Our student club enters a national robotics cup next spring. We need an autonomous table robot that collects round cake layers, sorts them inside its body and stacks them again.

1. Quantity: one a year.
2. Layers are 120 mm across, 20 mm thick and weigh 100 g. They start in stacks of three, at known places, each stack of one colour. The robot carries nine, gives them back in any order of colour, lifts up to three at once on the table, and sets a layer on a pile 100 mm high.
3. Cup rule: a string round the robot itself measures at most 1,200 mm at the start and 1,300 mm at any moment of the match.
4. Cup rule: on top, 430 mm above the table, a platform larger than a 70 mm circle and smaller than a 100 mm square carries 300 g.
5. Cup rule: a red stop button, at least 20 mm across and at most 375 mm high, cuts all drive power.
6. Speed: 0.8 m/s. After a 100 s match it knows its position within 10 mm, even if its wheels have slipped. It can square itself against a wall.
7. It sees other robots all round, by their masts, between 350 and 430 mm above the table.
8. At the end it shows a costume at least 180 mm wide and 150 mm long.
9. It runs 45 minutes at 70 W average on our 22.2 V packs.
10. Mass: at most 12 kg. It is lifted by hand with a jerk, 90 N on each side. The stop takes a 100 N slap.
11. A wheel or the battery is changed between matches, in ten minutes.
12. Parts and materials: 2,500 euros. Students' hours are free.
13. We have a school workshop with machine tools, printers and sheet tools, and can order from moulders, foundries, cutters, gear makers and circuit board houses.

---

**What the string and the cakes fix**

1. The string rule governs the plan. A body 340 mm wide and about 330 deep meets 1,200 mm only with its corners cut, so the front corners are cut at 45 degrees and the rear ones are cut and rounded. I size the drive for 10 kg loaded, and the lifting points for 2 x 90 N.

2. Nine layers go into a carousel of three pockets. Three pockets side by side, each 124 mm wide for a 120 mm layer, need 372 mm. Within 1,200 mm of string that leaves 228 mm of depth for pockets, drives and gripper, so the row loses. On a carousel the pocket centres lie 76 mm from the axis, and the tray is 272 mm across. One turn of 120 degrees brings any colour to the front.

**From table to pocket**

3. The jaws swing layers in, over the front edge. A straight transfer needs a stroke of about 178 mm, hence a telescopic slide. An arm that turns 180 degrees does it with one servo a side. The price is reach in mid-swing, which the check reports. A layer is turned over on its way in and again on its way out.

4. The jaws slide; they don't pivot. Both ride on one 9 mm rail, and a single servo works them through a crank and two equal links, so a layer is always centred. Two servos would cost more and could disagree. The pads open to 136 mm. Three layers weigh 2.9 N; at a friction of 0.5 each jaw must press 2.9 / (2 x 0.5) = 2.9 N. The servo is limited to 0.2 N m, and a jaw moves about 18.7 mm per radian of crank: 0.2 / (2 x 0.0187) = 5.3 N.

5. Each tilt servo gives 0.5 N m rated. Its half of three layers, 89 mm ahead of the axis, asks 1.5 N x 0.089 = 0.13 N m, plus the arm's own weight. Each arm hangs on its servo's horn alone, so the grip limit also protects that bearing.

6. The lift has 120 mm of travel, which clears a 100 mm pile by 20. A single middle screw would stand in the layer's path, so two screws stand in the front corners. One motor with a cross belt would keep them level, but adds a belt over 252 mm centres to fit and tension. Two size 14 steppers step together instead, and each side homes on its own sensor. They give 60 N together; the carriage with three layers is estimated at 1.5 kg, or 15 N. At 150 mm/s the full travel takes 0.8 s.

7. A pusher raises the stack to the jaws, because the dividers stand 67 mm above the tray and leave the jaws no room in a pocket. A servo turns an 18-tooth, module 2 pinion against a rack: 0.5 / 0.018 = 28 N, against 2.9 N of layers. Its 70 mm stroke brings even the last layer up to the jaws, which pass 1 mm over the dividers.

8. The carousel is driven 3:1 by a size 17 stepper, rated 0.55 N m at the tray. Nine layers have an inertia of 0.9 x (0.076² + 0.06² / 2) = 0.0068 kg m². Reaching 240 degrees/s in 0.2 s takes 0.14 N m for them, which leaves the rest for tray and dividers.

**Driving without losing its place**

9. Each 70 mm wheel has its own shaft in two 608 bearings, and a 1:1 belt from a 25 W gearmotor above it. A wheel on the gearmotor's shaft would save the belt but load the gearhead with every knock. With 49 N on a wheel 42.5 mm outside the outer bearing, the 8 mm shaft sees 49 x 42.5 / 50 = 42 MPa, and that bearing 49 x 59.5 / 17 = 172 N; the belt's pull comes on top. At 275 rpm the robot does 1.0 m/s. Rated torque pushes 2 x 0.5 / 0.035 = 29 N, or 2.9 m/s² at 10 kg.

10. It stands on both wheels and a rear ball. A rigid fourth foot could lift a wheel at a table joint, so the front ball is set 0.8 mm clear and sprung.

11. Two free 50 mm wheels measure the way, since driven wheels slip. With 1,024 lines, read fourfold, one count is 157 / 4,096 = 0.04 mm. Two roller switches find the wall.

**Hands, slaps and strings of wire**

12. Three aluminium plates make the frame: 4 mm at the base, 3 mm for the middle plate and shelf. The deck is acrylic, which must not carry a lift in bending. Aluminium bearers under it take the handles' pull from post to post, and a metal post under the stop's bearer leads a slap to the shelf.

13. The lidar looks out at 385 mm through a 24 mm slot under the platform. The slot's four posts leave narrow blind lines. The costume is a banner 200 mm wide on a roll; two flaps on micro servos let its weighted hem fall 165 mm.

14. The pack holds 22.2 x 3 = 67 Wh: 57 minutes at 70 W. The stop opens a relay and a transistor in series, while the computer stays on. The carriage's four leads run in sleeving and a standing drag chain at the right; leads that rise from below to the shelf's boards climb through edged slots at both sides.

**Making one of it for 2,500 euros**

- A mould for one divider could take the whole budget. Servo saddles, columns, dividers and jaws are therefore printed in PETG, with metal inserts where screws come and go.
- Metal plates, carriage cheeks, links and arms are laser-cut from 6061-T6 and, where they need it, drilled or tapped. This keeps them flat, with no bends.
- Shells are PET sheet, cut flat and bent hot over a former. Vacuum forming would need a tool for each shape.
- Drive brackets are milled, and bearing housings and shafts turned, because belts and bearings need true seats.
- Bought: motors, servos, rail, screws with nuts, lidar, computer, encoders, bearings, belts.

**Putting it together and getting back in**

1. Set inserts and dowels. Build each drive, odometer, lift motor and arm aside.
2. Put drives, odometers, lift motors, lower posts, corner columns and rods on the base, each screwed down before the next. Add casters and servo board.
3. Lower the complete carriage onto the rods. Tighten the left rod and both nuts last, with the carriage down; their slots let them find their places.
4. Fit the middle plate with carousel drive and pusher, then tray, shelf with boards, and deck.
5. Fit battery, shells and covers. Calibrate track, carousel index, both lift homes and lidar.

For a wheel, take off the side shell and lift out the odometer that stands outside it, held by two screws from below. Then undo the screw in the shaft's end; the wheel slides off its key. The battery comes out behind the rear cover.

**Check against the brief**

- Nine layers, any order of colour: met; three pockets of three. No sensor reads colour, so this relies on the known starting places.
- Three at once, and a 100 mm pile: met by calculation; 5.3 N of grip against 2.9, and 120 mm of lift. The grip holds down to a friction of 2.9 / (2 x 5.3) = 0.27; the pads' own has to be measured on a layer.
- String at the start, jaws folded in: met, about 1,180 mm over the switch rollers.
- String in the match: **missed**. With jaws down it is about 1,290 mm, but in mid-swing about 1,350. The jaw tips pass about 144 mm from the tilt axis, against 111 mm ahead of it when down. Before release the arms need a wrist that folds the jaws up before they swing, and the string has to be drawn again through the whole movement.
- Platform: met; 94 mm round, with a 77 mm hook-and-loop pad that brings it to 430 mm. Its 300 g load: to be tested.
- Stop: met; 32 mm across, top at 339 mm. No axis has a brake, and the steep lift screws can let the carriage sink when power is cut. That stays open: the lift needs a brake that closes without power, or a spring that balances the carriage, and the model has neither yet.
- 0.8 m/s: met, 1.0. Position within 10 mm, and squaring on a wall: to be tested.
- Sight all round: **missed** behind the four posts, met elsewhere. Before release a range sensor in the mast must look out below each post and cover its blind line. The two front lines cross the ends of the handles, which rise to 345 mm about 150 mm from the mast, so the sensors' height and cone have to be worked out to miss them; how far off a sensor finds another robot's mast has to be tested. The model doesn't yet have these sensors, nor the wrist on the arms.
- Costume: met; 200 mm wide, and 25 + 165 = 190 mm long from the top of its roll.
- 45 minutes: not shown yet. It is 57 on the full charge; with a fifth kept in reserve it is 46, which leaves almost no margin for an aged pack. Before release a pack has to be run down at 70 W to that reserve; if it falls short, the robot needs a larger one.
- Mass: estimated at 8 to 9 kg; to be weighed.
- Lift and slap: to be tested.
- Ten-minute changes: to be tested.
- Cost: not costed. All parts and materials have to be priced and added up against the 2,500 euros before any are ordered. Printed parts, flat plates, the single jaw servo and stock motors serve it.

design.py (build123d, millimetres) builds the pieces and their assembly, and ends with product, the parts list, where each made piece names the folder of its shop programs. Its other words: bodies: what moves as one, the first standing still; joins: how the copies of a body hold; joints: a tree, each at 0 in the pose drawn; stops: copies that meet at the end of a range; loops: pins that close a linkage; couples: gears, screws, belts and cables; rolls: how it runs on the floor; springs: their two ends; cables: drawn only; order: each copy with the way it comes from, and how far; show: about six seconds of the product at work; along: threaded on before the wire is fixed; carries: the load of its use; yearly: how many are made in a year; spec: the ratings, loads, sizes and flows of such a product; drives: what moves each axis; tools: tool points with their payload. Part 1 of 5:

FILE: design.py
"""A table robot that picks up cake discs, sorts them in a carousel and stacks them again."""

import math
from functools import cache

from build123d import *

UP, DOWN, RIGHT, LEFT, BACK, AHEAD = (0, 0, 1), (0, 0, -1), (1, 0, 0), (-1, 0, 0), (0, 1, 0), (0, -1, 0)
STANDING, HANGING = (Align.CENTER, Align.CENTER, Align.MIN), (Align.CENTER, Align.CENTER, Align.MAX)


def at(point, z=UP, x=None):
    """A place whose z axis, and x axis if given, point those ways."""
    return Location(Plane(point, x_dir=x, z_dir=z))


def pair(place):
    """The left and the right place of a piece that is symmetric in its own y."""
    p, flip = Plane(place), lambda v: (-v.X, v.Y, v.Z)
    return [at(flip(p.origin), flip(p.z_dir), flip(p.x_dir)), place]


def both(points):
    return [(side * x, y) for side in (-1, 1) for x, y in points]


def polar(r, angle, centre=(0, 0)):
    return centre[0] + r * math.cos(math.radians(angle)), centre[1] + r * math.sin(math.radians(angle))


def ring(r, count, start=0, centre=(0, 0)):
    return [polar(r, start + 360 * k / count, centre) for k in range(count)]


def corners(dx, dy, centre=(0, 0)):
    return [(centre[0] + i * dx / 2, centre[1] + j * dy / 2) for i in (-1, 1) for j in (-1, 1)]


def plan(frame, points):
    """Where points of a frame lie, seen from above."""
    return [tuple((frame * Pos(*p)).position)[:2] for p in points]


def level(points, z, way=UP):
    return [at((x, y, z), way) for x, y in points]


# Screw holes
CLEAR = {2: 2.4, 2.5: 2.9, 3: 3.4, 4: 4.5}
PITCH = {2: 0.4, 2.5: 0.45, 3: 0.5, 4: 0.7, 5: 0.8}
SINK = {2: 4.6, 3: 6.8, 4: 9.1}
INSERT_DEPTH = 8.5
PILOT_D = 1.9  # for 2.2 thread-forming screws
LEAD_IN = 0.4
DOWEL_D, DOWEL_L, DOWEL_TIGHT, DOWEL_SLIP, DOWEL_DEPTH = 3, 8, 2.98, 3.05, 4.5  # m6 pins, pressed into one piece and slipped into the other

# Body outline: the inner face of the shells
FRONT, SIDE = -165, 167
REAR, REAR_CUT, REAR_R = 163, 84, 100  # depth and rear corners
CORNER_Y, CORNER_CUT, CORNER_R = -120, 43, 20
SCREW_RUN = 31  # shell screws, from the front edge along the cut corner
FRONT_FACET = at((SIDE - CORNER_CUT, CORNER_Y - CORNER_CUT, 0), UP, (1, -1, 0)) * Pos(0, SCREW_RUN)
REAR_FACET = at((SIDE - REAR_CUT / 2, REAR - REAR_CUT / 2, 0), UP, (1, 1, 0))
FACETS = {"front": FRONT_FACET, "rear": REAR_FACET}

# Levels
BASE_Z, BASE_T, PLATE_T = 6, 4, 3
MID_Z, SHELF_Z, DECK_Z, BEACON_Z = 107, 199, 317, 430
BASE_TOP, MID_TOP, SHELF_TOP, DECK_TOP = BASE_Z + BASE_T, MID_Z + PLATE_T, SHELF_Z + PLATE_T, DECK_Z + PLATE_T
OPENING, MID_NOTCH_Y, SHELF_NOTCH_Y = 111, -119, 6  # the way of the carriage and of the swinging disc
SCALLOP_W, SCALLOP_DEPTH = 70, 8
RISER_AT, RISER_L, RISER_W, GROMMET_T, GROMMET_LIP = (150, 42), 46, 20, 1, 1.5  # cable slots
# Lightening windows as (centre, width, depth): those that both halves have, then the single ones
BASE_WINDOWS = ([((44, -37), 60, 44), ((62, -106), 58, 64), ((28, 121), 36, 36), ((101, 107), 22, 22), ((143, 60), 22, 32), ((126, -107), 26, 30)],
                [((-72, 44), 104, 88), ((78, 44), 76, 88), ((7, 28), 38, 60), ((0, -84), 44, 24)])
MID_WINDOWS = ([((82, 26), 92, 56), ((63, 101), 50, 76), ((19, 128), 26, 46), ((54, -34), 42, 46), ((108, 100), 24, 20)], [((-126, -35), 58, 50), ((116, -24), 38, 28)])
SHELF_WINDOWS = ([((92, 114), 32, 26)], [((-139, -30), 36, 68), ((0, 59), 36, 42)])
WINDOW_R, BOARD_LEDGE = 8, 11

# Shells
SHELL_T, WINDOW_T, BAND_T, SEAM_GAP = 2, 1.5, 1.5, 0.5
MID_BAND_Z, TOP_BAND_Z, BAND_H = 167, 267, 49.5
SHELL_SCREW_Z = (18, 101, 119, 210, 309)
SEAM_SCREW = 10  # either side of the rear seam
PORT_Z, PORT_W, PORT_H = 54, 26, 16
WINDOW_EDGE = [(0, MID_TOP + SEAM_GAP), (0, 137), (21, 141), (21, 165), (0, 162), (0, 209), (14, 217), (14, DECK_Z - SEAM_GAP)]  # (run, z)
MID_BAND_EDGE = [(0, MID_BAND_Z), (0, 209), (14, MID_BAND_Z + BAND_H)]
TOP_BAND_EDGE = [(14, TOP_BAND_Z), (14, TOP_BAND_Z + BAND_H)]
LOWER_EDGE = [(0, BASE_TOP), (0, MID_TOP)]

# Posts and columns
POST_T, FRONT_POST_W, REAR_POST_W, POST_THREAD = 8, 20, 30, 10
FRONT_POST_ENDS = [(-POST_T / 2, -5), (-POST_T / 2, 5)]
REAR_POST_ENDS = [(-POST_T / 2, -4), (-POST_T / 2, 4)]
REAR_POST_PINS, POST_WINDOW_D, POST_WINDOWS = [(-POST_T / 2, -11), (-POST_T / 2, 11)], 18, (-23, 0, 23)
CORNER_COLUMN_W, CORNER_COLUMN_T, BLOCK_W, BLOCK_H = 34, 12, 24, 15  # behind the shell
CORNER_ENDS, CORNER_PIN = [(-CORNER_COLUMN_T / 2, -8), (-CORNER_COLUMN_T / 2, 8)], [(-CORNER_COLUMN_T / 2, 0)]
FRONT_COLUMN_AT, FRONT_COLUMN_W, FRONT_COLUMN_T = (120, -129.5), 17, 13
FRONT_COLUMN_ENDS = [(-4, 0), (4, 0)]
REAR_COLUMN, REAR_COLUMN_W, REAR_COLUMN_T = Pos(143, 86, MID_TOP) * Rot(0, 0, 32), 26, 11
REAR_COLUMN_ENDS = [(0, -7), (0, 7)]

# Range sensors and switches
SENSOR_L, SENSOR_W, SENSOR_T, SENSOR_POCKET = 24, 11, 1.6, 6
SENSOR_HOLES = [(-9.5, 0), (9.5, 0)]
WING_X, WING_Z, WING_T = 14, 40, 6  # the upper corner sensor on its column
BUMPER_AT, BUMPER_W, BUMPER_T, BUMPER_H, BUMPER_SILL = (113.5, -159.5), 20, 10, 16, 5
SWITCH_L, SWITCH_W, SWITCH_T, SWITCH_REACH, ROLLER_D = 12.8, 6.5, 5.8, 16.5, 4.8
BUMPER_STOP = 12  # a wall trips the roller at 13 and then meets the holder's horns, 0.5 ahead of the carriage
SWITCH_HOLES = [(0, -3.25), (0, 3.25)]

# Bearing cartridge of wheels and rotor: two 608 bearings
BEARING_D, BEARING_W, SHAFT_D, SEAT_FIT, SHAFT_FIT, SHOULDER_D, FLAT_AT = 22, 7, 8, 0.005, 0.03, 11, 3.5
SPACER_L, SPACER_D, SPACER_BORE, OUTER_SPACER_D, LIP_T, LIP_D = 10, 11.5, 8.2, 21.8, 2, 19
HOUSING_D, FLANGE_D, FLANGE_T = 28, 42, 7
BEARING_SPAN = 2 * BEARING_W + SPACER_L
HOUSING_HOLES = ring(17.5, 4)
END_M, END_THREAD, END_GAP = 3, 11, 0.3

# Drive
WHEEL_Y, WHEEL_D, TRACK, TYRE_W, RIM_D, WEB_T, RIM_WALL = -37, 70, 240, 18, 60, 10, 4
KEY_W, KEY_L, KEY_SEAT, KEY_WAY = 2, 8, 1.2, 1  # DIN 6885 A for an 8 shaft: depths in the shaft and in the hub
BRACKET_X, BRACKET_T, BRACKET_W, BRACKET_RECESS, BRACKET_THREAD = 80, 10, 46, 1, 11
BRACKET_HEAD, BRACKET_FOOT, BRACKET_PINS = (-15, 15), (-9, 9), (-18.5, 18.5)
BELT_TAKE_UP, MOTOR_HEAD_D, MOTOR_HEAD_SUNK = 1, 6.2, 3  # the motor slides so far in its slots; a key reaches its screws past the pulley
DRIVE_CENTRES, GEARMOTOR_D, GEARMOTOR_L, PILOT_BOSS_D, PILOT_BOSS_H = 45, 36, 77, 22, 2
GEARMOTOR_HOLES = ring(14, 4, 45)
DRIVE_PULLEY = dict(d=22.2, flange=25, belt=9, hub=20, hub_l=6, bore=SHAFT_D)  # HTD 3M, 24 teeth
PULLEY_RIM, BELT_T, HUB_BOSS = 2, 1.3, 1
DRIVE_PULLEY_L = DRIVE_PULLEY["hub_l"] + DRIVE_PULLEY["belt"] + 2 * PULLEY_RIM
WHEEL_SHAFT_L = SPACER_L + DRIVE_PULLEY_L + HUB_BOSS + WEB_T - END_GAP
CASTER_Y, CASTER_BALL, CASTER_D, CASTER_L, CASTER_H, FOOT_T = (-114, 78), 15, 20, 40, 20, 4
CASTER_SHIM = (0.8, 0)  # it stands on its wheels and the rear ball; the front ball is shimmed clear, and only stops a dive
CASTER_GIVE, CASTER_SPRING_FREE = 1.7, 21  # the front ball yields at 10 to 12 N, so the wheels keep over half their load in a hollow or at a table's joint
WELL_X, WELL_L = (108.5, 150), 56  # wide enough to slide a wheel off its shaft
CASTER_HOLES, BRIDGE_HOLES, BRIDGE_W = [(-15, 0), (15, 0)], [(-28, 0), (28, 0)], 14

# Odometry
ODO_X, ODO_D, ODO_W, ODO_CORD, ODO_AXLE_D, ODO_GAP = 145, 50, 6, 3, 4, 0.5
ODO_ARM_L, ODO_ARM_H, ODO_TAIL, ODO_STOP_GAP = 52, 10, 24, 1
ODO_BEARING_D, ODO_BEARING_W, ODO_PIVOT_D, ODO_PIVOT_L, ODO_PLAY = 9, 4, 5, 10, 0.2
ODO_ARM_X, ODO_ARM_T, ODO_SEAT_D = ODO_X + ODO_W / 2 + ODO_GAP, ODO_PIVOT_L - 2 * ODO_PLAY, ODO_BEARING_D - 0.03
ODO_BOSS = ODO_GAP + ODO_ARM_T - 2 * ODO_BEARING_W
ODO_POST_T, ODO_POST_H, ODO_POST_FEET, ODO_POST_PINS = 14, 35, [(-7, -10), (-7, 10)], [(-7, -19), (-7, 19)]
SPRING_ARM, SPRING_D, SPRING_WIRE, SPRING_L, SPRING_FREE, SPRING_SEAT = 14, 6, 0.7, 14, 22, 2  # 4 N at the wheel
ENCODER_D, ENCODER_T, ENCODER_HOLES = 22, 8, [(-15, 0), (15, 0)]
ODO_POST = at((ODO_ARM_X - ODO_PLAY, WHEEL_Y + ODO_ARM_L, BASE_TOP), UP, RIGHT)

# Lift
LIFT_TRAVEL, LIFT_LEAD, LIFT_AT, ROD_AT, ROD_D = 120, 8, (126, -107), (146, -78), 8
LIFT_MOTOR_W, LIFT_MOTOR_H, LIFT_MOTOR_HOLES = 35, 42, corners(26, 26)  # NEMA 14
LIFT_MOTOR_Z = BASE_TOP + LIFT_MOTOR_H + 0.5  # it hangs by its face from its mount
MOUNT_T, MOUNT_LEG, MOUNT_FOOT, MOUNT_HOLES, MOUNT_PINS = 4, 26, (62, 16), [(-26.5, -3.5), (26.5, 3.5)], [(-26.5, 3.5), (26.5, -3.5)]
LIFT_FLOAT = 2  # the right rod is the datum; the left rod and both nuts find their places in slots so long
NUT_Z, NUT_D, NUT_FLANGE_T, NUT_HOLES, NUT_GRIP = 61, 10.2, 3.5, [(0, -8), (0, 8)], 12.5
BUSHING_D, BUSHING_L, NUT_BLOCK_W, SLEEVE_D = 15, 45, 24, 21
TOP_BEARING_D, TOP_BEARING_W, TOP_BEARING_RIM = 16, 5, 1
BUSHING_SEAT, TOP_BEARING_SEAT = BUSHING_D + 0.03, TOP_BEARING_D - 0.01
HOME_AT, MAGNET_D, MAGNET_T, MAGNET_SUNK = (136, -92.5), 6, 3, 2
NUT_BLOCK_TOP = SHELF_TOP + TOP_BEARING_RIM - TOP_BEARING_W - LIFT_TRAVEL
KNOB_D, KNOB_H, KNOB_SCREW_Z = 20, 21, 6

# Drag chain 7 x 7, standing, behind the right lead screw; x runs from its moving end to its fixed one
CHAIN = at((123, -69, 0), UP, (1, 1, 0))
CHAIN_R, CHAIN_H, CHAIN_W, CHAIN_WALL, CHAIN_END_L, CHAIN_SCREWS = 15, 10, 11, 2, 16, (4, 12)
CHAIN_ENDS = [Pos(0, 0, 83), Pos(2 * CHAIN_R, 0, 83 + LIFT_TRAVEL / 2)]
CHAIN_LUG, CHAIN_COLUMN_T, CHAIN_COLUMN_W = 10, 12, 18
CHAIN_COLUMN = CHAIN * Pos(2 * CHAIN_R + (CHAIN_H + CHAIN_COLUMN_T) / 2, 0, MID_TOP)
CHAIN_COLUMN_ENDS = [(0, -4.5), (0, 4.5)]
DROP_AT, DROP_D = plan(CHAIN, [(2 * CHAIN_R - 2, 0)])[0], 10  # the servos' leads go down through a grommet here

# Bus servo, AX-12 pattern: horn face at z = 0, case below it
SERVO_W, SERVO_HEAD, SERVO_TAIL, SERVO_T, HORN_D, HORN_T = 32, 11.5, 38.5, 32, 22, 5
HORN_HOLES = ring(8, 4, 45)
HORN_SEAT, SKIRT_D, SKIRT_L = HORN_D + 0.2, 25, 3  # what a horn carries is centred on its rim
SERVO_FOOT_HOLES = [(-36, -8), (-36, 8)]
SERVO_LOW_HOLES = [(-32, -13.5), (-32, 13.5)]
SERVO_HIGH_HOLES = [(-16, -13.5), (-16, 13.5)]
SERVO_GRIP, SERVO_PLAY = 4, 0.1

# Carriage
TILT_Y, TILT_Z = -147, 94
BAR_L, BAR_W, BAR_H, BAR_Y, BAR_THREAD = 200, 20, 12, -143, 10
BAR_Z = BASE_TOP + PLATE_T
BAR_ENDS = (-5.5, 5.5)
RAIL_Z, RAIL_W, RAIL_H, RAIL_PITCH, RAIL_SCREWS_X, PLUG_X = BAR_Z + BAR_H, 9, 6.5, 20, (-70, -30, 30, 70), 90  # MGN9
SLIDE_X, SLIDE_L, SLIDE_STEEL, SLIDE_W, SLIDE_H, SLIDE_HOLES = 63, 29, 19, 20, 10, corners(10, 15)  # MGN9C
JAW_CLOSE, JAW_OPEN = 8, 3
SADDLE_Z, SADDLE_FLOOR, SADDLE_CHEEK_Z = RAIL_Z + SLIDE_H, 5.5, 66
APRON_SCREWS, TOWER_SCREWS = both([(80, -138)]), both([(20, -138)])
SLEEVING_D, SLEEVING_Y, SLEEVING_Z, SLEEVING_TURN = 6, -129, 26, (95, -91, 58)  # the carriage's leads run behind the bar, and climb to the chain
CLIPS_X, CLIP_SCREW_Z, CLIP_T, CLIP_THREAD = (0, 40, 58), 17, 2, 8
EYE_Z, EYE_H, EYE_W = 44, 6, 5  # on the tower's sides
CHEEK_SCREWS_Y, CHEEK_SCREW_Z = (LIFT_AT[1] - 7, LIFT_AT[1] + 7), 70
CRANK_Y, CRANK_Z, CRANK_R, CRANK_D, LINK_L, LUG_X, PIVOT_D, PIVOT_L, PIVOT_PLAY = -130, 76, 17, 44, 35, 40, 4, 4, 0.1  # linkage
CRANK_T = PIVOT_L - 2 * PIVOT_PLAY
TOWER_REAR, TOWER_PILLAR = -134, 10
CROSS_W, CROSS_REAR, CROSS_SCALLOP = 124, -127, 19
CROSS_SCREWS, NOSE_SCREWS = both([(20, -139)]), [(0, -141), (0, -133)]
NOSE_W, NOSE_H, NOSE_T, NOSE_Y, NOSE_Z, NOSE_TAB = 35, 19, 14, -167, 103.5, 16

# Arms and jaws
DISC_D, DISC_T = 120, 20
JAW_ALONG, JAW_OFFSET = 86, 84  # from the tilt axis to the disc's centre
LEAN = (7, 0)  # left and right arm, back from upright
HUB_D, HUB_L, ARM_SPACER_D, ARM_SPACER_L, ARM_SPACERS = SKIRT_D, 18, 9, 23, (4, -35)
HUB_FLOOR, HUB_PINS, HUB_SCREWS = 4, ring(8, 2), ring(8, 2, 90)
JAW_T, PAD_T, JAW_GAP, JAW_HEEL, JAW_TAIL_T, JAW_TIP, JAW_TAIL = 14, 8, 5, 56, 4, 21, -70
HORN_X = SLIDE_X + SERVO_T / 2 + HORN_T
ARM_X = HORN_X + HUB_L
JAW_BACK = ARM_X - ARM_SPACER_L - JAW_GAP

# Rotor
POCKET_R, POCKET_D, ROTOR_ANGLE = 76, DISC_D + 4, 282
POCKET_Y = TILT_Y + JAW_ALONG + 3  # closing pads seat a disc 3 toward their tips
ROTOR_AT = (0, POCKET_Y + POCKET_R)
TRAY_Z, TRAY_D, TRAY_NOTCH, TRAY_HOLE_D, MAGNET_R = 114, 272, [(95, -12), (95, 12), (140, 92), (140, -92)], 42, 118
TRAY_TOP = TRAY_Z + PLATE_T
ROTOR_FLANGE_D, ROTOR_FLANGE_T, ROTOR_FLANGE_HOLES = 28, 3, ring(10.5, 3)  # under the tray
DIVIDER_H, DIVIDER_W, DIVIDER_IN, DIVIDER_FOOT, DIVIDER_OUT, DIVIDER_SCREWS = 67, 54, 18, 58, 88, (28, 53)
POCKET_LEAD_IN = 2.5
SERVICE_AT, SERVICE_D = (-DIVIDER_SCREWS[0], ROTOR_AT[1]), 7  # a driver reaches a divider's screws here and through the window beside it
CRADLE_Z, CRADLE_H, CRADLE_R, CRADLE_W = 13, 18, 104, 120
HORN_H, HORN_POST_D, HORN_TIP, HORN_GAP, HORN_ANGLE = 49, 10, 3, 1, 65  # the horns reach well up the third disc, and let a stack slide 2.4 at most
ROTOR_PULLEY = dict(d=37.7, flange=44, belt=6, hub=20, hub_l=6, bore=SHAFT_D)  # GT2, 60 teeth
MOTOR_PULLEY = dict(d=12.2, flange=16, belt=6, hub=16, hub_l=6, bore=5)  # GT2, 20 teeth
ROTOR_PULLEY_L = ROTOR_PULLEY["hub_l"] + ROTOR_PULLEY["belt"] + 2 * PULLEY_RIM
ROTOR_SHAFT_L = SPACER_L + ROTOR_PULLEY_L - END_GAP
ROTOR_CENTRES, STEPPER_W, STEPPER_H, STEPPER_HOLES = 58.6, 42, 34, corners(31, 31)  # NEMA 17
STEPPER_AT, STEPPER_Z = (0, ROTOR_AT[1] + ROTOR_CENTRES), MID_Z - STEPPER_H - 1
HANGER_FLOOR, HANGER_LEG, HANGER_HOLES, HANGER_SLOT = 4, 9, corners(53, 18, (0, 5)), 6  # slots set the belt's tension
INDEX_AT = polar(MAGNET_R, 30, ROTOR_AT)

# Stack pusher under the front pocket
PUSH_TRAVEL, MODULE, PINION_TEETH, BACKLASH, TOOTH_W, PINION_HUB = 70, 2, 18, 0.3, 14, 7
RACK_Y, RACK_Z, RACK_PITCH_H, RACK_FLANGE_W, RACK_FLANGE_T, RACK_LUG, RACK_PLAY = -60, 12, 8, 20, 3, 3, 0.3
PINION_R = MODULE * PINION_TEETH / 2
PINION_Y, PINION_Z = RACK_Y - RACK_PITCH_H - PINION_R, 86
HEAD_D, HEAD_T, HEAD_POCKET = 36, 5, 1.5
RACK_L, RACK_H = MID_Z + HEAD_POCKET - RACK_Z, RACK_PITCH_H + MODULE
GUIDE_SCREWS, GUIDE_FLANGE_T = [(-32, -66), (-32, -94), (25, -66)], 6.5

# Battery and boards
BATTERY_Y, BATTERY_L, BATTERY_W, BATTERY_H, STRAP_W, STRAP_T = 121, 140, 46, 44, 20, 1.2
BATTERY_PLUG_AT, BATTERY_PLUG_L = (90, 110, 46), 24
BATTERY_SHOE_HOLES = [(9, -12), (9, 12)]
BOARD_T, STANDOFF_H = 1.6, 8
BOARDS = {"Motion board": ((-86, 48), 96, 80), "Actuator board": ((85, 50), 100, 84), "Power board": ((0, 127), 140, 60), "Servo board": ((78, 46), 96, 64)}
BOARD_SEATS = {name: BASE_TOP if name == "Servo board" else SHELF_TOP for name in BOARDS}
BOARD_HOLES = {name: corners(w - 8, d - 8) for name, (_, w, d) in BOARDS.items()}
PLUGS = {  # (x, y, angle) on each board
    "Power board": {"battery": (58, 12, 90), "main switch": (22, 16, 180), "stop": (-33, 17, 0), "watch": (-52, 23, 0), "motion": (-51, -23, 0), "servos": (-36, -23, 0),
                    "actuators": (-21, -23, 0), "computer": (61, -9, 90)},
    "Servo board": {"supply": (40, -10, 90), "pusher": (-30, -26, 0), "left tilt": (-17, -26, 0), "right tilt": (-4, -26, 0), "jaws": (9, -26, 0), "bus": (24, -26, 0)},
    "Motion board": {"supply": (22, 33, 0), "left motor": (-30, 33, 0), "right motor": (-8, 33, 0), "left encoder": (-42, 5, 90), "low sensor": (-41, -10, 90), "high sensor": (-41, -24, 90),
                     "left bumper": (-33, -34, 0), "right bumper": (-23, -34, 0), "start": (-13, -34, 0), "button": (-3, -34, 0), "link": (9, -34, 0), "right encoder": (8, -6, 0)},
    "Actuator board": {"supply": (-28, 35, 0), "left lift": (-6, 35, 0), "rotor": (12, 35, 0), "right lift": (30, 35, 0), "high sensor": (44, -7, 90), "low sensor": (44, -22, 90),
                       "link": (-30, -36, 0), "left home": (-18.5, -36, 0), "index": (-7, -36, 0), "bus": (6, -36, 0), "right home": (37, -7, 90), "nose sensor": (37, -22, 90),
                       "left flap": (-42, -14, 90), "right flap": (-34, -14, 90)}}
COMPUTER_AT, COMPUTER_HOLES, COMPUTER_LIFT = (0, 51), corners(49, 58, (0, 10)), 5  # Raspberry Pi pattern

# Deck
MAST_AT, MAST_D, PLINTH_H, CUP_H, CUP_BORE, SLOT_H, CAP_WALL, CAP_LID = (0, 20), 94, 11, 38, 77, 24, 3, 4
MAST_POSTS, MAST_SCREWS, MAST_BORE = ring(42.5, 4, 45), ring(42.5, 4), 40
LIDAR_Z, LIDAR_D, LIDAR_BASE_H, LIDAR_HEAD_D, LIDAR_H, LIDAR_HOLES, LIDAR_GRIP, LIDAR_ANGLE = 355, 76, 17, 72, 41, ring(28, 4, 45), 26, 235
CUP_Z = DECK_TOP + PLINTH_H
CAP_Z, TAPE_T = CUP_Z + CUP_H + SLOT_H, 1
MARKER_W, MARKER_H, MARKER_WALL, CARD_W, CARD_T = 100, 22, 2, 90, 1
SCREEN_AT, SCREEN_W, SCREEN_L, SCREEN_RIM = (0, -82), 121, 94, 6
STOP_AT, KNOB_AT, MAIN_AT, JACK_AT = (98, -38), (-116, -75), (134, 88), (-107, -28)
STOP_THREAD, BUTTON_THREAD, JACK_THREAD = 19, 16, 8
HOLDER_AT, HOLDER_ANGLE, HOLDER_R, HOLDER_H, PRONG_W, BALL_D, BALL_Z, HOLDER_SCREWS = (-73, 50), 50, 20, 23, 10, 22, 15, ring(15.5, 3)
HANDLE_AT, HANDLE_W, HANDLE_L, HANDLE_H, HANDLE_SCREWS = (150, -77), 22, 102, 25, [(0, -38), (0, 38)]
BEARER_W, BEARER_T, BEARER_BOSS_D = 16, 4, 26  # under each handle, from post to post
BEARER_Z = DECK_Z - BEARER_T
STOP_SEAT_D, STOP_POST_AT, STOP_POST_D, STOP_POST_THREAD = 34, (117, STOP_AT[1]), 10, 12  # a blow on the stop goes through metal to the shelf
SPARE_HOLES, SPARE_D = [(-87, -70), (-70, -116), (68, -39), *[(-57 + 9 * k, -154) for k in range(6)]], 3
ROLL_Y, ROLL_Z, ROLL_D, ROLL_L, ROLL_AXLE_D, ROLL_PLAY = -148, 303, 24, 252, 6, 0.4
ROLL_CHEEK_X, ROLL_CHEEK_Z, ROLL_SCREW_Y, ROLL_NUT_Z = 127, 260, -134, 308
FLAP_X, FLAP_Y, FLAP_Z, FLAP_REACH, FLAP_TAIL, FLAP_H, FLAP_T = 116, -161, 280, 60, 9, 24, 7.6  # its pivot, and its lengths from there
BANNER_DROP, BANNER_W, HEM_D, HEM_L = 165, 200, 4, 190  # the bar in the banner's hem lies in the flaps' troughs, and unrolls it when they swing down
TROUGH_END = BANNER_W / 2 + 1  # the troughs take the whole hem, and their ends swing clear of the bar
HEM_Z, BANNER_Z = FLAP_Z + (FLAP_H - HEM_D) / 2, ROLL_Z + ROLL_D / 2  # it comes off the top of the roll, and hangs plumb ahead of it

# Micro servo, MG90S pattern: horn face at z = 0, case below it
MICRO_HEAD, MICRO_TAIL, MICRO_W, MICRO_FLANGE, MICRO_FLANGE_T, MICRO_BACK, MICRO_HOLES = 5.9, 16.9, 12.2, -15.5, 2.5, -31.5, [(8.4, 0), (-19.4, 0)]
MICRO_ARM, MICRO_ARM_T, MICRO_HUB_D = 14, 2, 7
FLAP_SERVO = at((FLAP_X, FLAP_Y + FLAP_T / 2 - MICRO_ARM_T, FLAP_Z), AHEAD, RIGHT)
FRAME_H, FRAME_T, FRAME_SCREWS = 22.6, 8, (-8.8, 8.8)
FRAME_Y = FLAP_SERVO.position.Y - MICRO_FLANGE + FRAME_T / 2

# Hole lists of the plates: ("sunk" from below or "flush" from above, "clear" if cut or "drilled", "tapped", "tight" or "slip" for a dowel; size): places
BASE_FEET = {"front": both(plan(FRONT_FACET, CORNER_ENDS)), "rear": both(plan(REAR_FACET, REAR_POST_ENDS))}
UPPER_POST_FEET = both(plan(FRONT_FACET, FRONT_POST_ENDS) + plan(REAR_FACET, REAR_POST_ENDS))
COLUMN_FEET = {"front": both(plan(Pos(*FRONT_COLUMN_AT), FRONT_COLUMN_ENDS)), "rear": both(plan(REAR_COLUMN, REAR_COLUMN_ENDS))}
BRACKET_HEADS, BRACKET_FEET, BRACKET_DOWELS = (both([(BRACKET_X + BRACKET_T / 2, WHEEL_Y + y) for y in ys]) for ys in (BRACKET_HEAD, BRACKET_FOOT, BRACKET_PINS))
MOUNT_FEET, MOUNT_DOWELS = ([p for centre in both([LIFT_AT]) for p in plan(Pos(*centre), points)] for points in (MOUNT_HOLES, MOUNT_PINS))
ODO_FEET = both(plan(ODO_POST, ODO_POST_FEET))
CASTER_GUIDES, CASTER_FEET = (plan(Pos(0, y), CASTER_HOLES) for y in CASTER_Y)
BRIDGE_FEET = plan(Pos(0, CASTER_Y[0]), BRIDGE_HOLES)
BASE_DOWELS = BRACKET_DOWELS + MOUNT_DOWELS + CASTER_GUIDES + both(plan(ODO_POST, ODO_POST_PINS) + plan(REAR_FACET, REAR_POST_PINS) + plan(FRONT_FACET, CORNER_PIN))
CHAIN_COLUMN_FEET = plan(CHAIN_COLUMN, CHAIN_COLUMN_ENDS)
SHOE = at((BATTERY_L / 2, BATTERY_Y, BASE_TOP), UP, RIGHT)
SHOE_FEET = both(plan(SHOE, BATTERY_SHOE_HOLES))
BUMPER = at((*BUMPER_AT, BASE_TOP), UP, AHEAD)
BUMPER_FEET = both(plan(BUMPER, SWITCH_HOLES))
ROTOR_FEET = plan(Pos(*ROTOR_AT), HOUSING_HOLES)
HANGER_FEET = plan(Pos(*STEPPER_AT), HANGER_HOLES)
BOARD_FEET = {z: [p for name, (centre, _, _) in BOARDS.items() if BOARD_SEATS[name] == z for p in plan(Pos(*centre), BOARD_HOLES[name])] for z in (BASE_TOP, SHELF_TOP)}
COMPUTER_FEET = plan(Pos(*COMPUTER_AT), COMPUTER_HOLES)
MAST_FEET = plan(Pos(*MAST_AT), MAST_SCREWS)
HANDLE_FEET = both(plan(Pos(*HANDLE_AT), HANDLE_SCREWS))
HOLDER = Pos(*HOLDER_AT, DECK_TOP) * Rot(0, 0, HOLDER_ANGLE)
HOLDER_FEET = plan(HOLDER, HOLDER_SCREWS)
ROLL_FEET = both([(ROLL_CHEEK_X + PLATE_T / 2, ROLL_SCREW_Y)])
DIVIDER_FEET = [p for r in DIVIDER_SCREWS for p in ring(r, 3)]
BASE_HOLES = {("sunk", 3): BASE_FEET["front"] + BASE_FEET["rear"] + ODO_FEET, ("sunk", 4): BRACKET_FEET + [ROD_AT], ("tight", DOWEL_D): BASE_DOWELS,
              ("tapped", 3): CASTER_FEET + BRIDGE_FEET + SHOE_FEET + MOUNT_FEET + BOARD_FEET[BASE_TOP], ("tapped", 2): BUMPER_FEET}
MID_HOLES = {("clear", 3): BASE_FEET["front"] + BASE_FEET["rear"] + COLUMN_FEET["front"] + COLUMN_FEET["rear"] + CHAIN_COLUMN_FEET,
             ("flush", 3): ROTOR_FEET + GUIDE_SCREWS, ("flush", 4): BRACKET_HEADS, ("tapped", 5): [INDEX_AT]}
SHELF_HOLES = {("clear", 3): COLUMN_FEET["front"] + COLUMN_FEET["rear"] + CHAIN_COLUMN_FEET + UPPER_POST_FEET, ("clear", 4): [ROD_AT, STOP_POST_AT],
               ("tapped", 3): BOARD_FEET[SHELF_TOP], ("tapped", 2.5): COMPUTER_FEET, ("tapped", 5): both([HOME_AT])}
BEARER_HOLES = {("drilled", 3): plan(FRONT_FACET, FRONT_POST_ENDS) + plan(REAR_FACET, REAR_POST_ENDS), ("clear", 4): plan(Pos(*HANDLE_AT), HANDLE_SCREWS)}
DECK_HOLES = {("clear", 3): UPPER_POST_FEET + MAST_FEET + HOLDER_FEET + ROLL_FEET, ("clear", 4): HANDLE_FEET}
TRAY_HOLES = {("sunk", 3): DIVIDER_FEET, ("clear", 3): ROTOR_FLANGE_HOLES}
APRON_HOLES = {("sunk", 3): APRON_SCREWS + TOWER_SCREWS}
CROSS_HOLES = {("clear", 3): CROSS_SCREWS, ("tapped", 3): NOSE_SCREWS}
CHEEK_HOLES = {("clear", 3): [(BAR_Y + y, BAR_Z + BAR_H / 2) for y in BAR_ENDS] + [(y, CHEEK_SCREW_Z) for y in CHEEK_SCREWS_Y]}
LINK_HOLES = {("tapped", 3): [(0, 0), (LINK_L, 0)]}
ARM_POSTS = [(JAW_ALONG + along, JAW_OFFSET) for along in ARM_SPACERS]
ARM_HOLES = {("clear", 3): ARM_POSTS + HUB_SCREWS, ("slip", DOWEL_D): HUB_PINS}


# ---------------------------------------------------------------- features that pieces share


def block(x, y, z, mode=Mode.ADD):
    """A box between two values on each axis."""
    with Locations((min(x), min(y), min(z))):
        Box(abs(x[1] - x[0]), abs(y[1] - y[0]), abs(z[1] - z[0]), align=Align.MIN, mode=mode)


def boss(d, z0, z1, centre=(0, 0), mode=Mode.ADD):
    with Locations((*centre, z0)):
        Cylinder(d / 2, z1 - z0, align=STANDING, mode=mode)


def bore(places, d, depth):
    """Holes that go in against each place's z axis."""
    with Locations(*places):
        Cylinder(d / 2, depth, align=HANGING, mode=Mode.SUBTRACT)


def mouth(places, d, size=LEAD_IN):
    with Locations(*places):
        Cone(d / 2, d / 2 + size, size, align=HANGING, mode=Mode.SUBTRACT)


def sunk(places, m, depth):
    """Clearance holes for ISO 10642 heads."""
    bore(places, CLEAR[m], depth)
    mouth(places, CLEAR[m], (SINK[m] - CLEAR[m]) / 2)


def tapped(places, m, depth):
    """Blind threads, with the core hole four pitches deeper."""
    bore(places, m, depth)
    bore(places, m - PITCH[m], depth + 4 * PITCH[m])


def insert_holes(places, m=3, depth=INSERT_DEPTH):
    bore(places, m + 1, depth)


def plate_holes(holes, t):
    for (kind, m), points in holes.items():
        if kind == "sunk":
            sunk(level(points, 0, DOWN), m, t)
        elif kind == "flush":
            sunk(level(points, t), m, t)
        else:
            bore(level(points, t), {"tapped": m, "tight": DOWEL_TIGHT, "slip": DOWEL_SLIP}.get(kind) or CLEAR[m], t)


def slotted(places, d, travel, depth):
    """Like bore, drawn out along each place's x."""
    with BuildSketch(*[Plane(place) for place in places]) as slots:
        SlotCenterToCenter(travel, d)
    extrude(slots.sketch, -depth, mode=Mode.SUBTRACT)


def horn_skirt():
    """Stands below z = 0, round a servo's horn."""
    boss(SKIRT_D, -SKIRT_L, 0)
    bore([at((0, 0, -SKIRT_L), DOWN)], HORN_SEAT, SKIRT_L)
    mouth([at((0, 0, -SKIRT_L), DOWN)], HORN_SEAT)


def turned(points):
    """Revolves a profile of (radius, z) about z."""
    with BuildSketch(Plane.XZ) as profile:
        Polygon(*points, align=None)
    revolve(profile.sketch, Axis.Z)


def round_off(sketch, radius, points):
    """Fillets the corners of a sketch that lie nearest to these points."""
    fillet([min(sketch.vertices(), key=lambda v: math.dist((v.X, v.Y), p)) for p in points], radius)


@cache
def body_outline(outside=0.0, front=FRONT):
    """The body's plan, so far outside the inner face of the shells."""
    k = outside * math.tan(math.radians(22.5))
    nose = (SIDE + outside - (CORNER_Y - k - front), front)
    half = [nose, (SIDE + outside, CORNER_Y - k), (SIDE + outside, REAR - REAR_CUT + k), (SIDE - REAR_CUT + k, REAR + outside)]
    with BuildSketch() as outline:
        Polygon(*half, *[(-x, y) for x, y in reversed(half)], align=None)
        round_off(outline, CORNER_R + outside, both(half[1:2]))
        round_off(outline, REAR_R + outside, both(half[2:]))
    return outline.sketch


def scallop(front, depth):
    """Cuts the round hollow in the middle of a front edge."""
    r = (SCALLOP_W ** 2 / 4 + depth ** 2) / (2 * depth)
    with Locations((0, front + depth - r)):
        Circle(r, mode=Mode.SUBTRACT)


def windows(sizes):
    for centre, width, depth in sizes:
        with Locations(centre):
            RectangleRounded(width, depth, WINDOW_R, mode=Mode.SUBTRACT)


def lighten(pairs, singles):
    windows([((side * x, y), width, depth) for (x, y), width, depth in pairs for side in (-1, 1)] + singles)


def left_rod_slot():
    with Locations((-ROD_AT[0], ROD_AT[1])):
        SlotCenterToCenter(LIFT_FLOAT, CLEAR[4], mode=Mode.SUBTRACT)


def wrapped(circles):
    """The outline drawn tight round circles (x, y, r), listed anticlockwise."""
    tangents = []
    for (x0, y0, r0), (x1, y1, r1) in zip(circles, circles[1:] + circles[:1]):
        way = math.degrees(math.atan2(y1 - y0, x1 - x0) - math.acos((r0 - r1) / math.hypot(x1 - x0, y1 - y0)))
        tangents.append((polar(r0, way, (x0, y0)), polar(r1, way, (x1, y1))))
    with BuildSketch() as outline:
        with BuildLine():
            for (a, b), (c, _) in zip(tangents, tangents[1:] + tangents[:1]):
                Line(a, b)
                TangentArc(b, c, tangent=(b[0] - a[0], b[1] - a[1]))
        make_face()
    return outline.sketch


def mirrored(piece):
    with BuildPart() as other:
        add(piece)
        mirror(about=Plane.YZ, mode=Mode.REPLACE)
    return other.part


# ---------------------------------------------------------------- frame


@cache
def make_base_plate():
    with BuildPart() as plate:
        with BuildSketch() as outline:
            add(body_outline(SHELL_T))
            scallop(FRONT, SCALLOP_DEPTH)
            round_off(outline, 30, both([(SCALLOP_W / 2, FRONT)]))
            round_off(outline, 10, both([(SIDE - CORNER_CUT, FRONT)]))
            with Locations(both([(sum(WELL_X) / 2, WHEEL_Y)])):  # wheel wells
                RectangleRounded(WELL_X[1] - WELL_X[0], WELL_L, 3, mode=Mode.SUBTRACT)
            with Locations([(0, y) for y in CASTER_Y]):
                Circle(CASTER_D / 2 + 0.25, mode=Mode.SUBTRACT)
            with Locations([(0, BATTERY_Y + side * (BATTERY_W / 2 + 2.5)) for side in (-1, 1)]):  # strap slots
                SlotOverall(STRAP_W + 6, 5, mode=Mode.SUBTRACT)
            left_rod_slot()
            lighten(*BASE_WINDOWS)
        extrude(amount=BASE_T)
        plate_holes(BASE_HOLES, BASE_T)
    return plate.part


@cache
def nut_block_plan():
    """Seen from above, about the right lead screw."""
    rod = (ROD_AT[0] - LIFT_AT[0], ROD_AT[1] - LIFT_AT[1])
    inner = BAR_L / 2 + PLATE_T - LIFT_AT[0]
    with BuildSketch() as outline:
        add(wrapped([(0, 0, NUT_BLOCK_W / 2), (*rod, SLEEVE_D / 2)]))
        with Locations((inner / 2, 0)):
            Rectangle(-inner, NUT_BLOCK_W)
    return outline.sketch


@cache
def make_middle_plate():
    way = wrapped([(*LIFT_AT, NUT_BLOCK_W / 2 + 1.5), (*ROD_AT, SLEEVE_D / 2 + 1.5)])
    chain_way = wrapped([(*SLEEVING_TURN[:2], SLEEVING_D / 2 + 5), (*ROD_AT, SLEEVE_D / 2 + 1), (*plan(CHAIN, [((CHAIN_H + CHAIN_LUG) / 2, 0)])[0], CHAIN_LUG + 0.5)])
    with BuildPart() as plate:
        with BuildSketch():
            add(body_outline())
            with BuildSketch(mode=Mode.SUBTRACT):  # the carriage rises through here
                add(way)
                with Locations((OPENING - 10, LIFT_AT[1])):
                    RectangleRounded(54, NUT_BLOCK_W + 3, 3)
                with Locations((0, MID_NOTCH_Y - 30)):
                    Rectangle(OPENING, 60, align=(Align.MIN, Align.CENTER))
                with Locations((OPENING, MID_NOTCH_Y)):
                    Rectangle(37, 12, align=(Align.MAX, Align.CENTER))
                mirror(about=Plane.YZ)
            add(chain_way, mode=Mode.SUBTRACT)
            with Locations(both([RISER_AT])):
                SlotOverall(RISER_L, RISER_W, rotation=90, mode=Mode.SUBTRACT)
            with Locations(HANGER_FEET):
                SlotCenterToCenter(HANGER_SLOT, CLEAR[3], rotation=90, mode=Mode.SUBTRACT)
            for centre, d in ((ROTOR_AT, LIP_D), ((0, POCKET_Y), HEAD_D + 2), (SERVICE_AT, SERVICE_D), (DROP_AT, DROP_D)):
                with Locations(centre):
                    Circle(d / 2, mode=Mode.SUBTRACT)
            lighten(*MID_WINDOWS)
        extrude(amount=PLATE_T)
        plate_holes(MID_HOLES, PLATE_T)
    return plate.part


@cache
def make_shelf():
    with BuildPart() as plate:
        with BuildSketch():
            add(body_outline())
            with Locations((0, SHELF_NOTCH_Y)):
                RectangleRounded(2 * OPENING, 200, 6, align=(Align.CENTER, Align.MAX), mode=Mode.SUBTRACT)
            with Locations(both([RISER_AT])):
                SlotOverall(RISER_L, RISER_W, rotation=90, mode=Mode.SUBTRACT)
            with Locations(CHAIN * Pos(CHAIN_R - 1, 0)):  # the chain's arch rises through here
                RectangleRounded(2 * CHAIN_R + CHAIN_H + 4, CHAIN_W + 5, 5, mode=Mode.SUBTRACT)
            left_rod_slot()
            with Locations(both([LIFT_AT])):
                Circle(TOP_BEARING_SEAT / 2, mode=Mode.SUBTRACT)
            windows([(centre, width - 2 * BOARD_LEDGE, depth - 2 * BOARD_LEDGE) for name, (centre, width, depth) in BOARDS.items() if BOARD_SEATS[name] == SHELF_TOP])
            lighten(*SHELF_WINDOWS)
        extrude(amount=PLATE_T)
        plate_holes(SHELF_HOLES, PLATE_T)
    return plate.part


@cache
def make_deck():
    with BuildPart() as plate:
        with BuildSketch() as outline:
            add(body_outline(WINDOW_T + BAND_T))
            round_off(outline, 10, both([(SIDE - CORNER_CUT, FRONT)]))
            with Locations(SCREEN_AT):
                RectangleRounded(SCREEN_W - 2 * SCREEN_RIM + 1, SCREEN_L - 2 * SCREEN_RIM + 1, 2, mode=Mode.SUBTRACT)
            for centre, d in ((MAST_AT, MAST_BORE), (STOP_AT, STOP_THREAD), (KNOB_AT, BUTTON_THREAD), (MAIN_AT, BUTTON_THREAD), (JACK_AT, JACK_THREAD)):
                with Locations(centre):
                    Circle(d / 2 + 0.15, mode=Mode.SUBTRACT)
            with Locations(SPARE_HOLES):
                Circle(SPARE_D / 2, mode=Mode.SUBTRACT)
        extrude(amount=PLATE_T)
        plate_holes(DECK_HOLES, PLATE_T)
    return plate.part


@cache
def make_deck_bearer():
    """Leads a handle's pull into the posts, past the acrylic; it lies turned over on the left side."""
    posts, handle = BEARER_HOLES.values()
    ends, knees = [(*p, POST_T / 2) for p in posts], [(*p, BEARER_W / 2) for p in (*handle, MAIN_AT)]
    spans = [wrapped(circles) for circles in (ends[:2] + knees[:1], knees[:2], knees[1:], knees[2:] + ends[2:])]
    with BuildPart() as bearer:
        with BuildSketch():
            add(spans)
        extrude(amount=BEARER_T)
        plate_holes(BEARER_HOLES, BEARER_T)
    return bearer.part


@cache
def make_stop_bearer():
    """The right bearer also backs the main switch and the stop, whose seat lies on the stop post."""
    seat = wrapped([(*STOP_AT, STOP_SEAT_D / 2), (HANDLE_AT[0], STOP_AT[1], BEARER_W / 2)])
    with BuildPart() as bearer:
        add(make_deck_bearer())
        with BuildSketch():
            add(seat)
            with Locations(MAIN_AT):
                Circle(BEARER_BOSS_D / 2)
        extrude(amount=BEARER_T)
        for centre, d in ((STOP_AT, STOP_THREAD), (MAIN_AT, BUTTON_THREAD)):
            bore(level([centre], BEARER_T), d + 0.3, BEARER_T)
        plate_holes(BEARER_HOLES, BEARER_T)
    return bearer.part


@cache
def make_stop_post():
    with BuildPart() as prop:
        boss(STOP_POST_D, 0, BEARER_Z - SHELF_TOP)
        tapped([at((0, 0, 0), DOWN)], 4, STOP_POST_THREAD)
    return prop.part


POSTS = {"lower": (REAR_POST_W, BASE_TOP, MID_Z, REAR_POST_ENDS, [(y, z) for y in (-SEAM_SCREW, SEAM_SCREW) for z in SHELL_SCREW_Z[:2]]),
         "rear": (REAR_POST_W, SHELF_TOP, BEARER_Z, REAR_POST_ENDS, [(y, z) for y in (-SEAM_SCREW, SEAM_SCREW) for z in SHELL_SCREW_Z[3:]]),
         "front": (FRONT_POST_W, SHELF_TOP, BEARER_Z, FRONT_POST_ENDS, [(0, z) for z in SHELL_SCREW_Z[3:]])}


def post_windows(kind):
    width, foot, top, _, _ = POSTS[kind]
    return [at((0, 0, (top - foot) / 2 + z), RIGHT) for z in POST_WINDOWS if width == REAR_POST_W]


def post(kind):
    """A flat bar behind the shells, tapped in both ends and across."""
    width, foot, top, ends, shell_screws = POSTS[kind]
    with BuildPart() as bar:
        block((-POST_T, 0), (-width / 2, width / 2), (0, top - foot))
        tapped(level(ends, 0, DOWN) + level(ends, top - foot), 3, POST_THREAD)
        bore([at((0, y, z - foot), RIGHT) for y, z in shell_screws], 3, POST_T)
        if post_windows(kind):
            bore(post_windows(kind), POST_WINDOW_D, POST_T)
        if foot == BASE_TOP:
            bore(level(REAR_POST_PINS, 0, DOWN), DOWEL_SLIP, DOWEL_DEPTH)
    return bar.part


@cache
def make_lower_post():
    return post("lower")


@cache
def make_rear_post():
    return post("rear")


@cache
def make_front_post():
    return post("front")


def sensor_seat(place, depth):
    """Two pilot holes, and a way for the sensor's plug."""
    bore([place * Pos(*p) for p in SENSOR_HOLES], PILOT_D, depth)
    bore([place], 8, depth)


LOW_SENSOR = at((-SENSOR_POCKET, 0, PORT_Z - BASE_TOP), RIGHT, BACK)


@cache
def make_corner_column():
    height = MID_Z - BASE_TOP
    with BuildPart() as column:
        block((-CORNER_COLUMN_T, 0), (-CORNER_COLUMN_W / 2, CORNER_COLUMN_W / 2), (0, height))
        chamfer(column.edges().filter_by(Axis.Z).group_by(Axis.X)[0], 2)
        with BuildSketch(Plane(LOW_SENSOR)):
            RectangleRounded(PORT_W, PORT_H, 1)
        extrude(amount=SENSOR_POCKET, mode=Mode.SUBTRACT)
        sensor_seat(LOW_SENSOR, CORNER_COLUMN_T - SENSOR_POCKET)
        insert_holes(level(CORNER_ENDS, 0, DOWN) + level(CORNER_ENDS, height))
        bore(level(CORNER_PIN, 0, DOWN), DOWEL_SLIP, DOWEL_DEPTH)
        insert_holes([at((0, 0, z - BASE_TOP), RIGHT) for z in SHELL_SCREW_Z[:2]])
    return column.part


def shell_block(width, depth, ends, shell_screws):
    with BuildPart() as cleat:
        block((-depth, 0), (-width / 2, width / 2), (0, BLOCK_H))
        fillet(cleat.edges().filter_by(Axis.Z).group_by(Axis.X)[0], 2)
        bore(level(ends, BLOCK_H), CLEAR[3], BLOCK_H)
        insert_holes([at((0, y, SHELL_SCREW_Z[2] - MID_TOP), RIGHT) for y in shell_screws])
    return cleat.part


@cache
def make_front_shell_block():
    return shell_block(BLOCK_W, CORNER_COLUMN_T, CORNER_ENDS, [0])


@cache
def make_rear_shell_block():
    return shell_block(REAR_POST_W, POST_T, REAR_POST_ENDS, [-SEAM_SCREW, SEAM_SCREW])


HIGH_SENSOR = at((WING_X, FRONT_COLUMN_T / 2 - WING_T, WING_Z), AHEAD, UP)


@cache
def make_right_column():
    height = SHELF_Z - MID_TOP
    with BuildPart() as column:
        Box(FRONT_COLUMN_W, FRONT_COLUMN_T, height, align=STANDING)
        fillet(column.edges().filter_by(Axis.Z).group_by(Axis.Y)[0], 3)
        block((0, WING_X + SENSOR_W / 2 + 2), (FRONT_COLUMN_T / 2 - WING_T, FRONT_COLUMN_T / 2), (WING_Z - 14, WING_Z + 14))
        sensor_seat(HIGH_SENSOR, WING_T)
        insert_holes(level(FRONT_COLUMN_ENDS, 0, DOWN) + level(FRONT_COLUMN_ENDS, height))
    return column.part


@cache
def make_left_column():
    return mirrored(make_right_column())


@cache
def make_rear_column():
    height = SHELF_Z - MID_TOP
    with BuildPart() as column:
        Box(REAR_COLUMN_T, REAR_COLUMN_W, height, align=STANDING)
        fillet(column.edges().filter_by(Axis.Z), 3)
        insert_holes(level(REAR_COLUMN_ENDS, 0, DOWN) + level(REAR_COLUMN_ENDS, height))
    return column.part

@cache
def make_chain_column():
    """Holds the chain's fixed end, and props the shelf near the stop post."""
    height = SHELF_Z - MID_TOP
    with BuildPart() as column:
        Box(CHAIN_COLUMN_T, CHAIN_COLUMN_W, height, align=STANDING)
        fillet(column.edges().filter_by(Axis.Z), 3)
        insert_holes(level(CHAIN_COLUMN_ENDS, 0, DOWN) + level(CHAIN_COLUMN_ENDS, height))
        insert_holes([at((-CHAIN_COLUMN_T / 2, 0, CHAIN_ENDS[1].position.Z - MID_TOP + z), LEFT) for z in CHAIN_SCREWS])
    return column.part


@cache
def make_bumper_holder():
    with BuildPart() as holder:
        Box(BUMPER_T, BUMPER_W, BUMPER_H, align=STANDING)
        fillet(holder.edges().filter_by(Axis.X), 1)
        block((BUMPER_T / 2, BUMPER_STOP), (-BUMPER_W / 2, BUMPER_W / 2), (BUMPER_SILL, BUMPER_SILL + SWITCH_T))
        block((-BUMPER_T, BUMPER_STOP), (-SWITCH_L / 2 - 1, SWITCH_L / 2 + 1), (BUMPER_SILL, BUMPER_SILL + SWITCH_T), Mode.SUBTRACT)
        bore(level(SWITCH_HOLES, BUMPER_H), CLEAR[2], BUMPER_H)
    return holder.part


# ---------------------------------------------------------------- shells

# (gap to the frame, thickness, front edge, screw heights) of the sheets that wrap each side
SIDE_SHEETS = {"lower": (0, SHELL_T, LOWER_EDGE, SHELL_SCREW_Z[:2]), "window": (0, WINDOW_T, WINDOW_EDGE, SHELL_SCREW_Z[2:]),
               "middle": (WINDOW_T, BAND_T, MID_BAND_EDGE, SHELL_SCREW_Z[3:4]), "top": (WINDOW_T, BAND_T, TOP_BAND_EDGE, SHELL_SCREW_Z[4:])}
# (thickness, lower edge, upper edge, screw heights) of the rear covers
REAR_SHEETS = {"lower": (SHELL_T, BASE_TOP, MID_TOP, SHELL_SCREW_Z[:2]), "upper": (WINDOW_T, WINDOW_EDGE[0][1], WINDOW_EDGE[-1][1], SHELL_SCREW_Z[2::2])}


def side_sheet(kind):
    """From the front opening round the right side to the rear seam."""
    gap, t, edge, screws = SIDE_SHEETS[kind]
    low, high = edge[0][1], edge[-1][1]
    outer, inner = body_outline(gap + t, FRONT - 10), body_outline(gap, FRONT - 10)
    start = plan(FRONT_FACET, [(-10, -SCREW_RUN - 2), (10, -SCREW_RUN - 2)])
    seam = plan(REAR_FACET, [(40, -SEAM_GAP / 2), (-10, -SEAM_GAP / 2)])
    with BuildPart() as sheet:
        with BuildSketch(Plane.XY.offset(low)):
            add(outer)
            add(inner, mode=Mode.SUBTRACT)
            Polygon(*start, (SIDE + 30, CORNER_Y), (SIDE + 30, seam[0][1]), *seam, align=None, mode=Mode.INTERSECT)
        extrude(amount=high - low)
        with BuildSketch(Plane(FRONT_FACET * at((0, -SCREW_RUN, 0), RIGHT, BACK))):
            Polygon((-5, low), *edge, (-5, high), align=None)
            if kind == "lower":
                with Locations((SCREW_RUN, PORT_Z)):
                    RectangleRounded(PORT_W, PORT_H, 1)
        extrude(amount=gap + t, mode=Mode.SUBTRACT)
        bore([facet * at((gap + t, y, z), RIGHT) for facet, y in ((FRONT_FACET, 0), (REAR_FACET, -SEAM_SCREW)) for z in screws], CLEAR[3], t)
    return sheet.part


def rear_sheet(kind):
    t, low, high, screws = REAR_SHEETS[kind]
    outer, inner = body_outline(t), body_outline()
    seam = plan(REAR_FACET, [(-10, SEAM_GAP / 2), (80, SEAM_GAP / 2)])
    with BuildPart() as sheet:
        with BuildSketch(Plane.XY.offset(low)):
            add(outer)
            add(inner, mode=Mode.SUBTRACT)
            Polygon(*seam, *[(-x, y) for x, y in reversed(seam)], align=None, mode=Mode.INTERSECT)
        extrude(amount=high - low)
        bore([p for z in screws for p in pair(REAR_FACET * at((t, SEAM_SCREW, z), RIGHT))], CLEAR[3], t)
    return sheet.part


@cache
def make_right_shell():
    return side_sheet("lower")


@cache
def make_left_shell():
    return mirrored(make_right_shell())


@cache
def make_right_window():
    return side_sheet("window")


@cache
def make_left_window():
    return mirrored(make_right_window())


@cache
def make_right_middle_band():
    return side_sheet("middle")


@cache
def make_left_middle_band():
    return mirrored(make_right_middle_band())


@cache
def make_right_top_band():
    return side_sheet("top")


@cache
def make_left_top_band():
    return mirrored(make_right_top_band())


@cache
def make_battery_cover():
    return rear_sheet("lower")


@cache
def make_rear_window():
    return rear_sheet("upper")


# ---------------------------------------------------------------- drive and odometry

BRACKET_SPAN = (BASE_TOP - WHEEL_D / 2, MID_Z - WHEEL_D / 2)
MOTOR_SEAT_D, MOTOR_SEAT_H, MOTOR_WAY_D, FLANGE_SEAT_D, SEAT_MOUTH = PILOT_BOSS_D + 0.1, PILOT_BOSS_H + 0.5, 12, FLANGE_D + 0.1, 0.3
MOTOR_SCREWS = [(x + DRIVE_CENTRES, y) for x, y in GEARMOTOR_HOLES]


@cache
def make_drive_bracket():
    """x up from the wheel's axis, z outward from the motor's face; the motor's register and screw holes are slots that set the belt's tension."""
    motor, (foot, head) = [at((DRIVE_CENTRES, 0, 0), DOWN, RIGHT)], BRACKET_SPAN
    screws = [at((*p, BRACKET_T), UP, RIGHT) for p in MOTOR_SCREWS]
    with BuildPart() as bracket:
        block(BRACKET_SPAN, (-BRACKET_W / 2, BRACKET_W / 2), (0, BRACKET_T))
        bore([at((0, 0, 0), DOWN)], FLANGE_SEAT_D, BRACKET_RECESS)
        bore([at((0, 0, 0), DOWN)], LIP_D, BRACKET_T)
        mouth([at((0, 0, 0), DOWN)], FLANGE_SEAT_D, SEAT_MOUTH)
        sunk(level(HOUSING_HOLES, BRACKET_T), 3, BRACKET_T)
        slotted(motor, MOTOR_SEAT_D, BELT_TAKE_UP, MOTOR_SEAT_H)
        chamfer([e for e in bracket.edges().group_by(Axis.Z)[0] if math.dist(tuple(e @ 0.5)[:2], (DRIVE_CENTRES, 0)) < MOTOR_SEAT_D / 2 + BELT_TAKE_UP], SEAT_MOUTH)
        bore(motor, MOTOR_WAY_D, BRACKET_T)
        slotted(screws, CLEAR[3], BELT_TAKE_UP, BRACKET_T)
        slotted(screws, MOTOR_HEAD_D, BELT_TAKE_UP, MOTOR_HEAD_SUNK)
        tapped([at((x, y, BRACKET_T / 2), way) for x, ys, way in ((foot, BRACKET_FOOT, LEFT), (head, BRACKET_HEAD, RIGHT)) for y in ys], 4, BRACKET_THREAD)
        bore([at((foot, y, BRACKET_T / 2), LEFT) for y in BRACKET_PINS], DOWEL_SLIP, DOWEL_DEPTH)
    return bracket.part


@cache
def make_bearing_housing():
    """The outer rings slip in (H7); the plate that it is screwed to shuts them in."""
    c, end = LEAD_IN, -BEARING_SPAN - LIP_T
    with BuildPart() as housing:
        turned([(BEARING_D / 2 + c, 0), (BEARING_D / 2, -c), (BEARING_D / 2, -BEARING_SPAN), (LIP_D / 2, -BEARING_SPAN), (LIP_D / 2, end),
                (HOUSING_D / 2 - c, end), (HOUSING_D / 2, end + c), (HOUSING_D / 2, -FLANGE_T), (FLANGE_D / 2, -FLANGE_T), (FLANGE_D / 2, -c), (FLANGE_D / 2 - c, 0)])
        bore(level(HOUSING_HOLES, 0), 3, FLANGE_T)
    return housing.part


def tube(outer, inner, length):
    with BuildPart() as sleeve:
        with BuildSketch():
            Circle(outer / 2)
            Circle(inner / 2, mode=Mode.SUBTRACT)
        extrude(amount=length)
    return sleeve.part


@cache
def make_inner_spacer():
    return tube(SPACER_D, SPACER_BORE, SPACER_L)


@cache
def make_outer_spacer():
    return tube(OUTER_SPACER_D, LIP_D, SPACER_L)


def shaft_end(length):
    """Profile from the shoulder, over the bearing seat (k5), to the tapped end."""
    seat, r, end = (SHAFT_D + SEAT_FIT) / 2, (SHAFT_D - SHAFT_FIT) / 2, BEARING_SPAN + length
    return [(SHOULDER_D / 2, 0), (seat, 0), (seat, BEARING_SPAN), (r, BEARING_SPAN + 0.5), (r, end - LEAD_IN), (r - LEAD_IN, end), (0, end)]


def flat_and_thread(length, flat):
    """The flat lies under the pulley."""
    block((FLAT_AT, SHAFT_D), (-SHAFT_D, SHAFT_D), (BEARING_SPAN + SPACER_L, BEARING_SPAN + SPACER_L + flat), Mode.SUBTRACT)
    tapped([at((0, 0, BEARING_SPAN + length))], END_M, END_THREAD)


WHEEL_KEY = at((SHAFT_D / 2 - KEY_SEAT, 0, BEARING_SPAN + WHEEL_SHAFT_L - KEY_L / 2 - 1.5), RIGHT, UP)
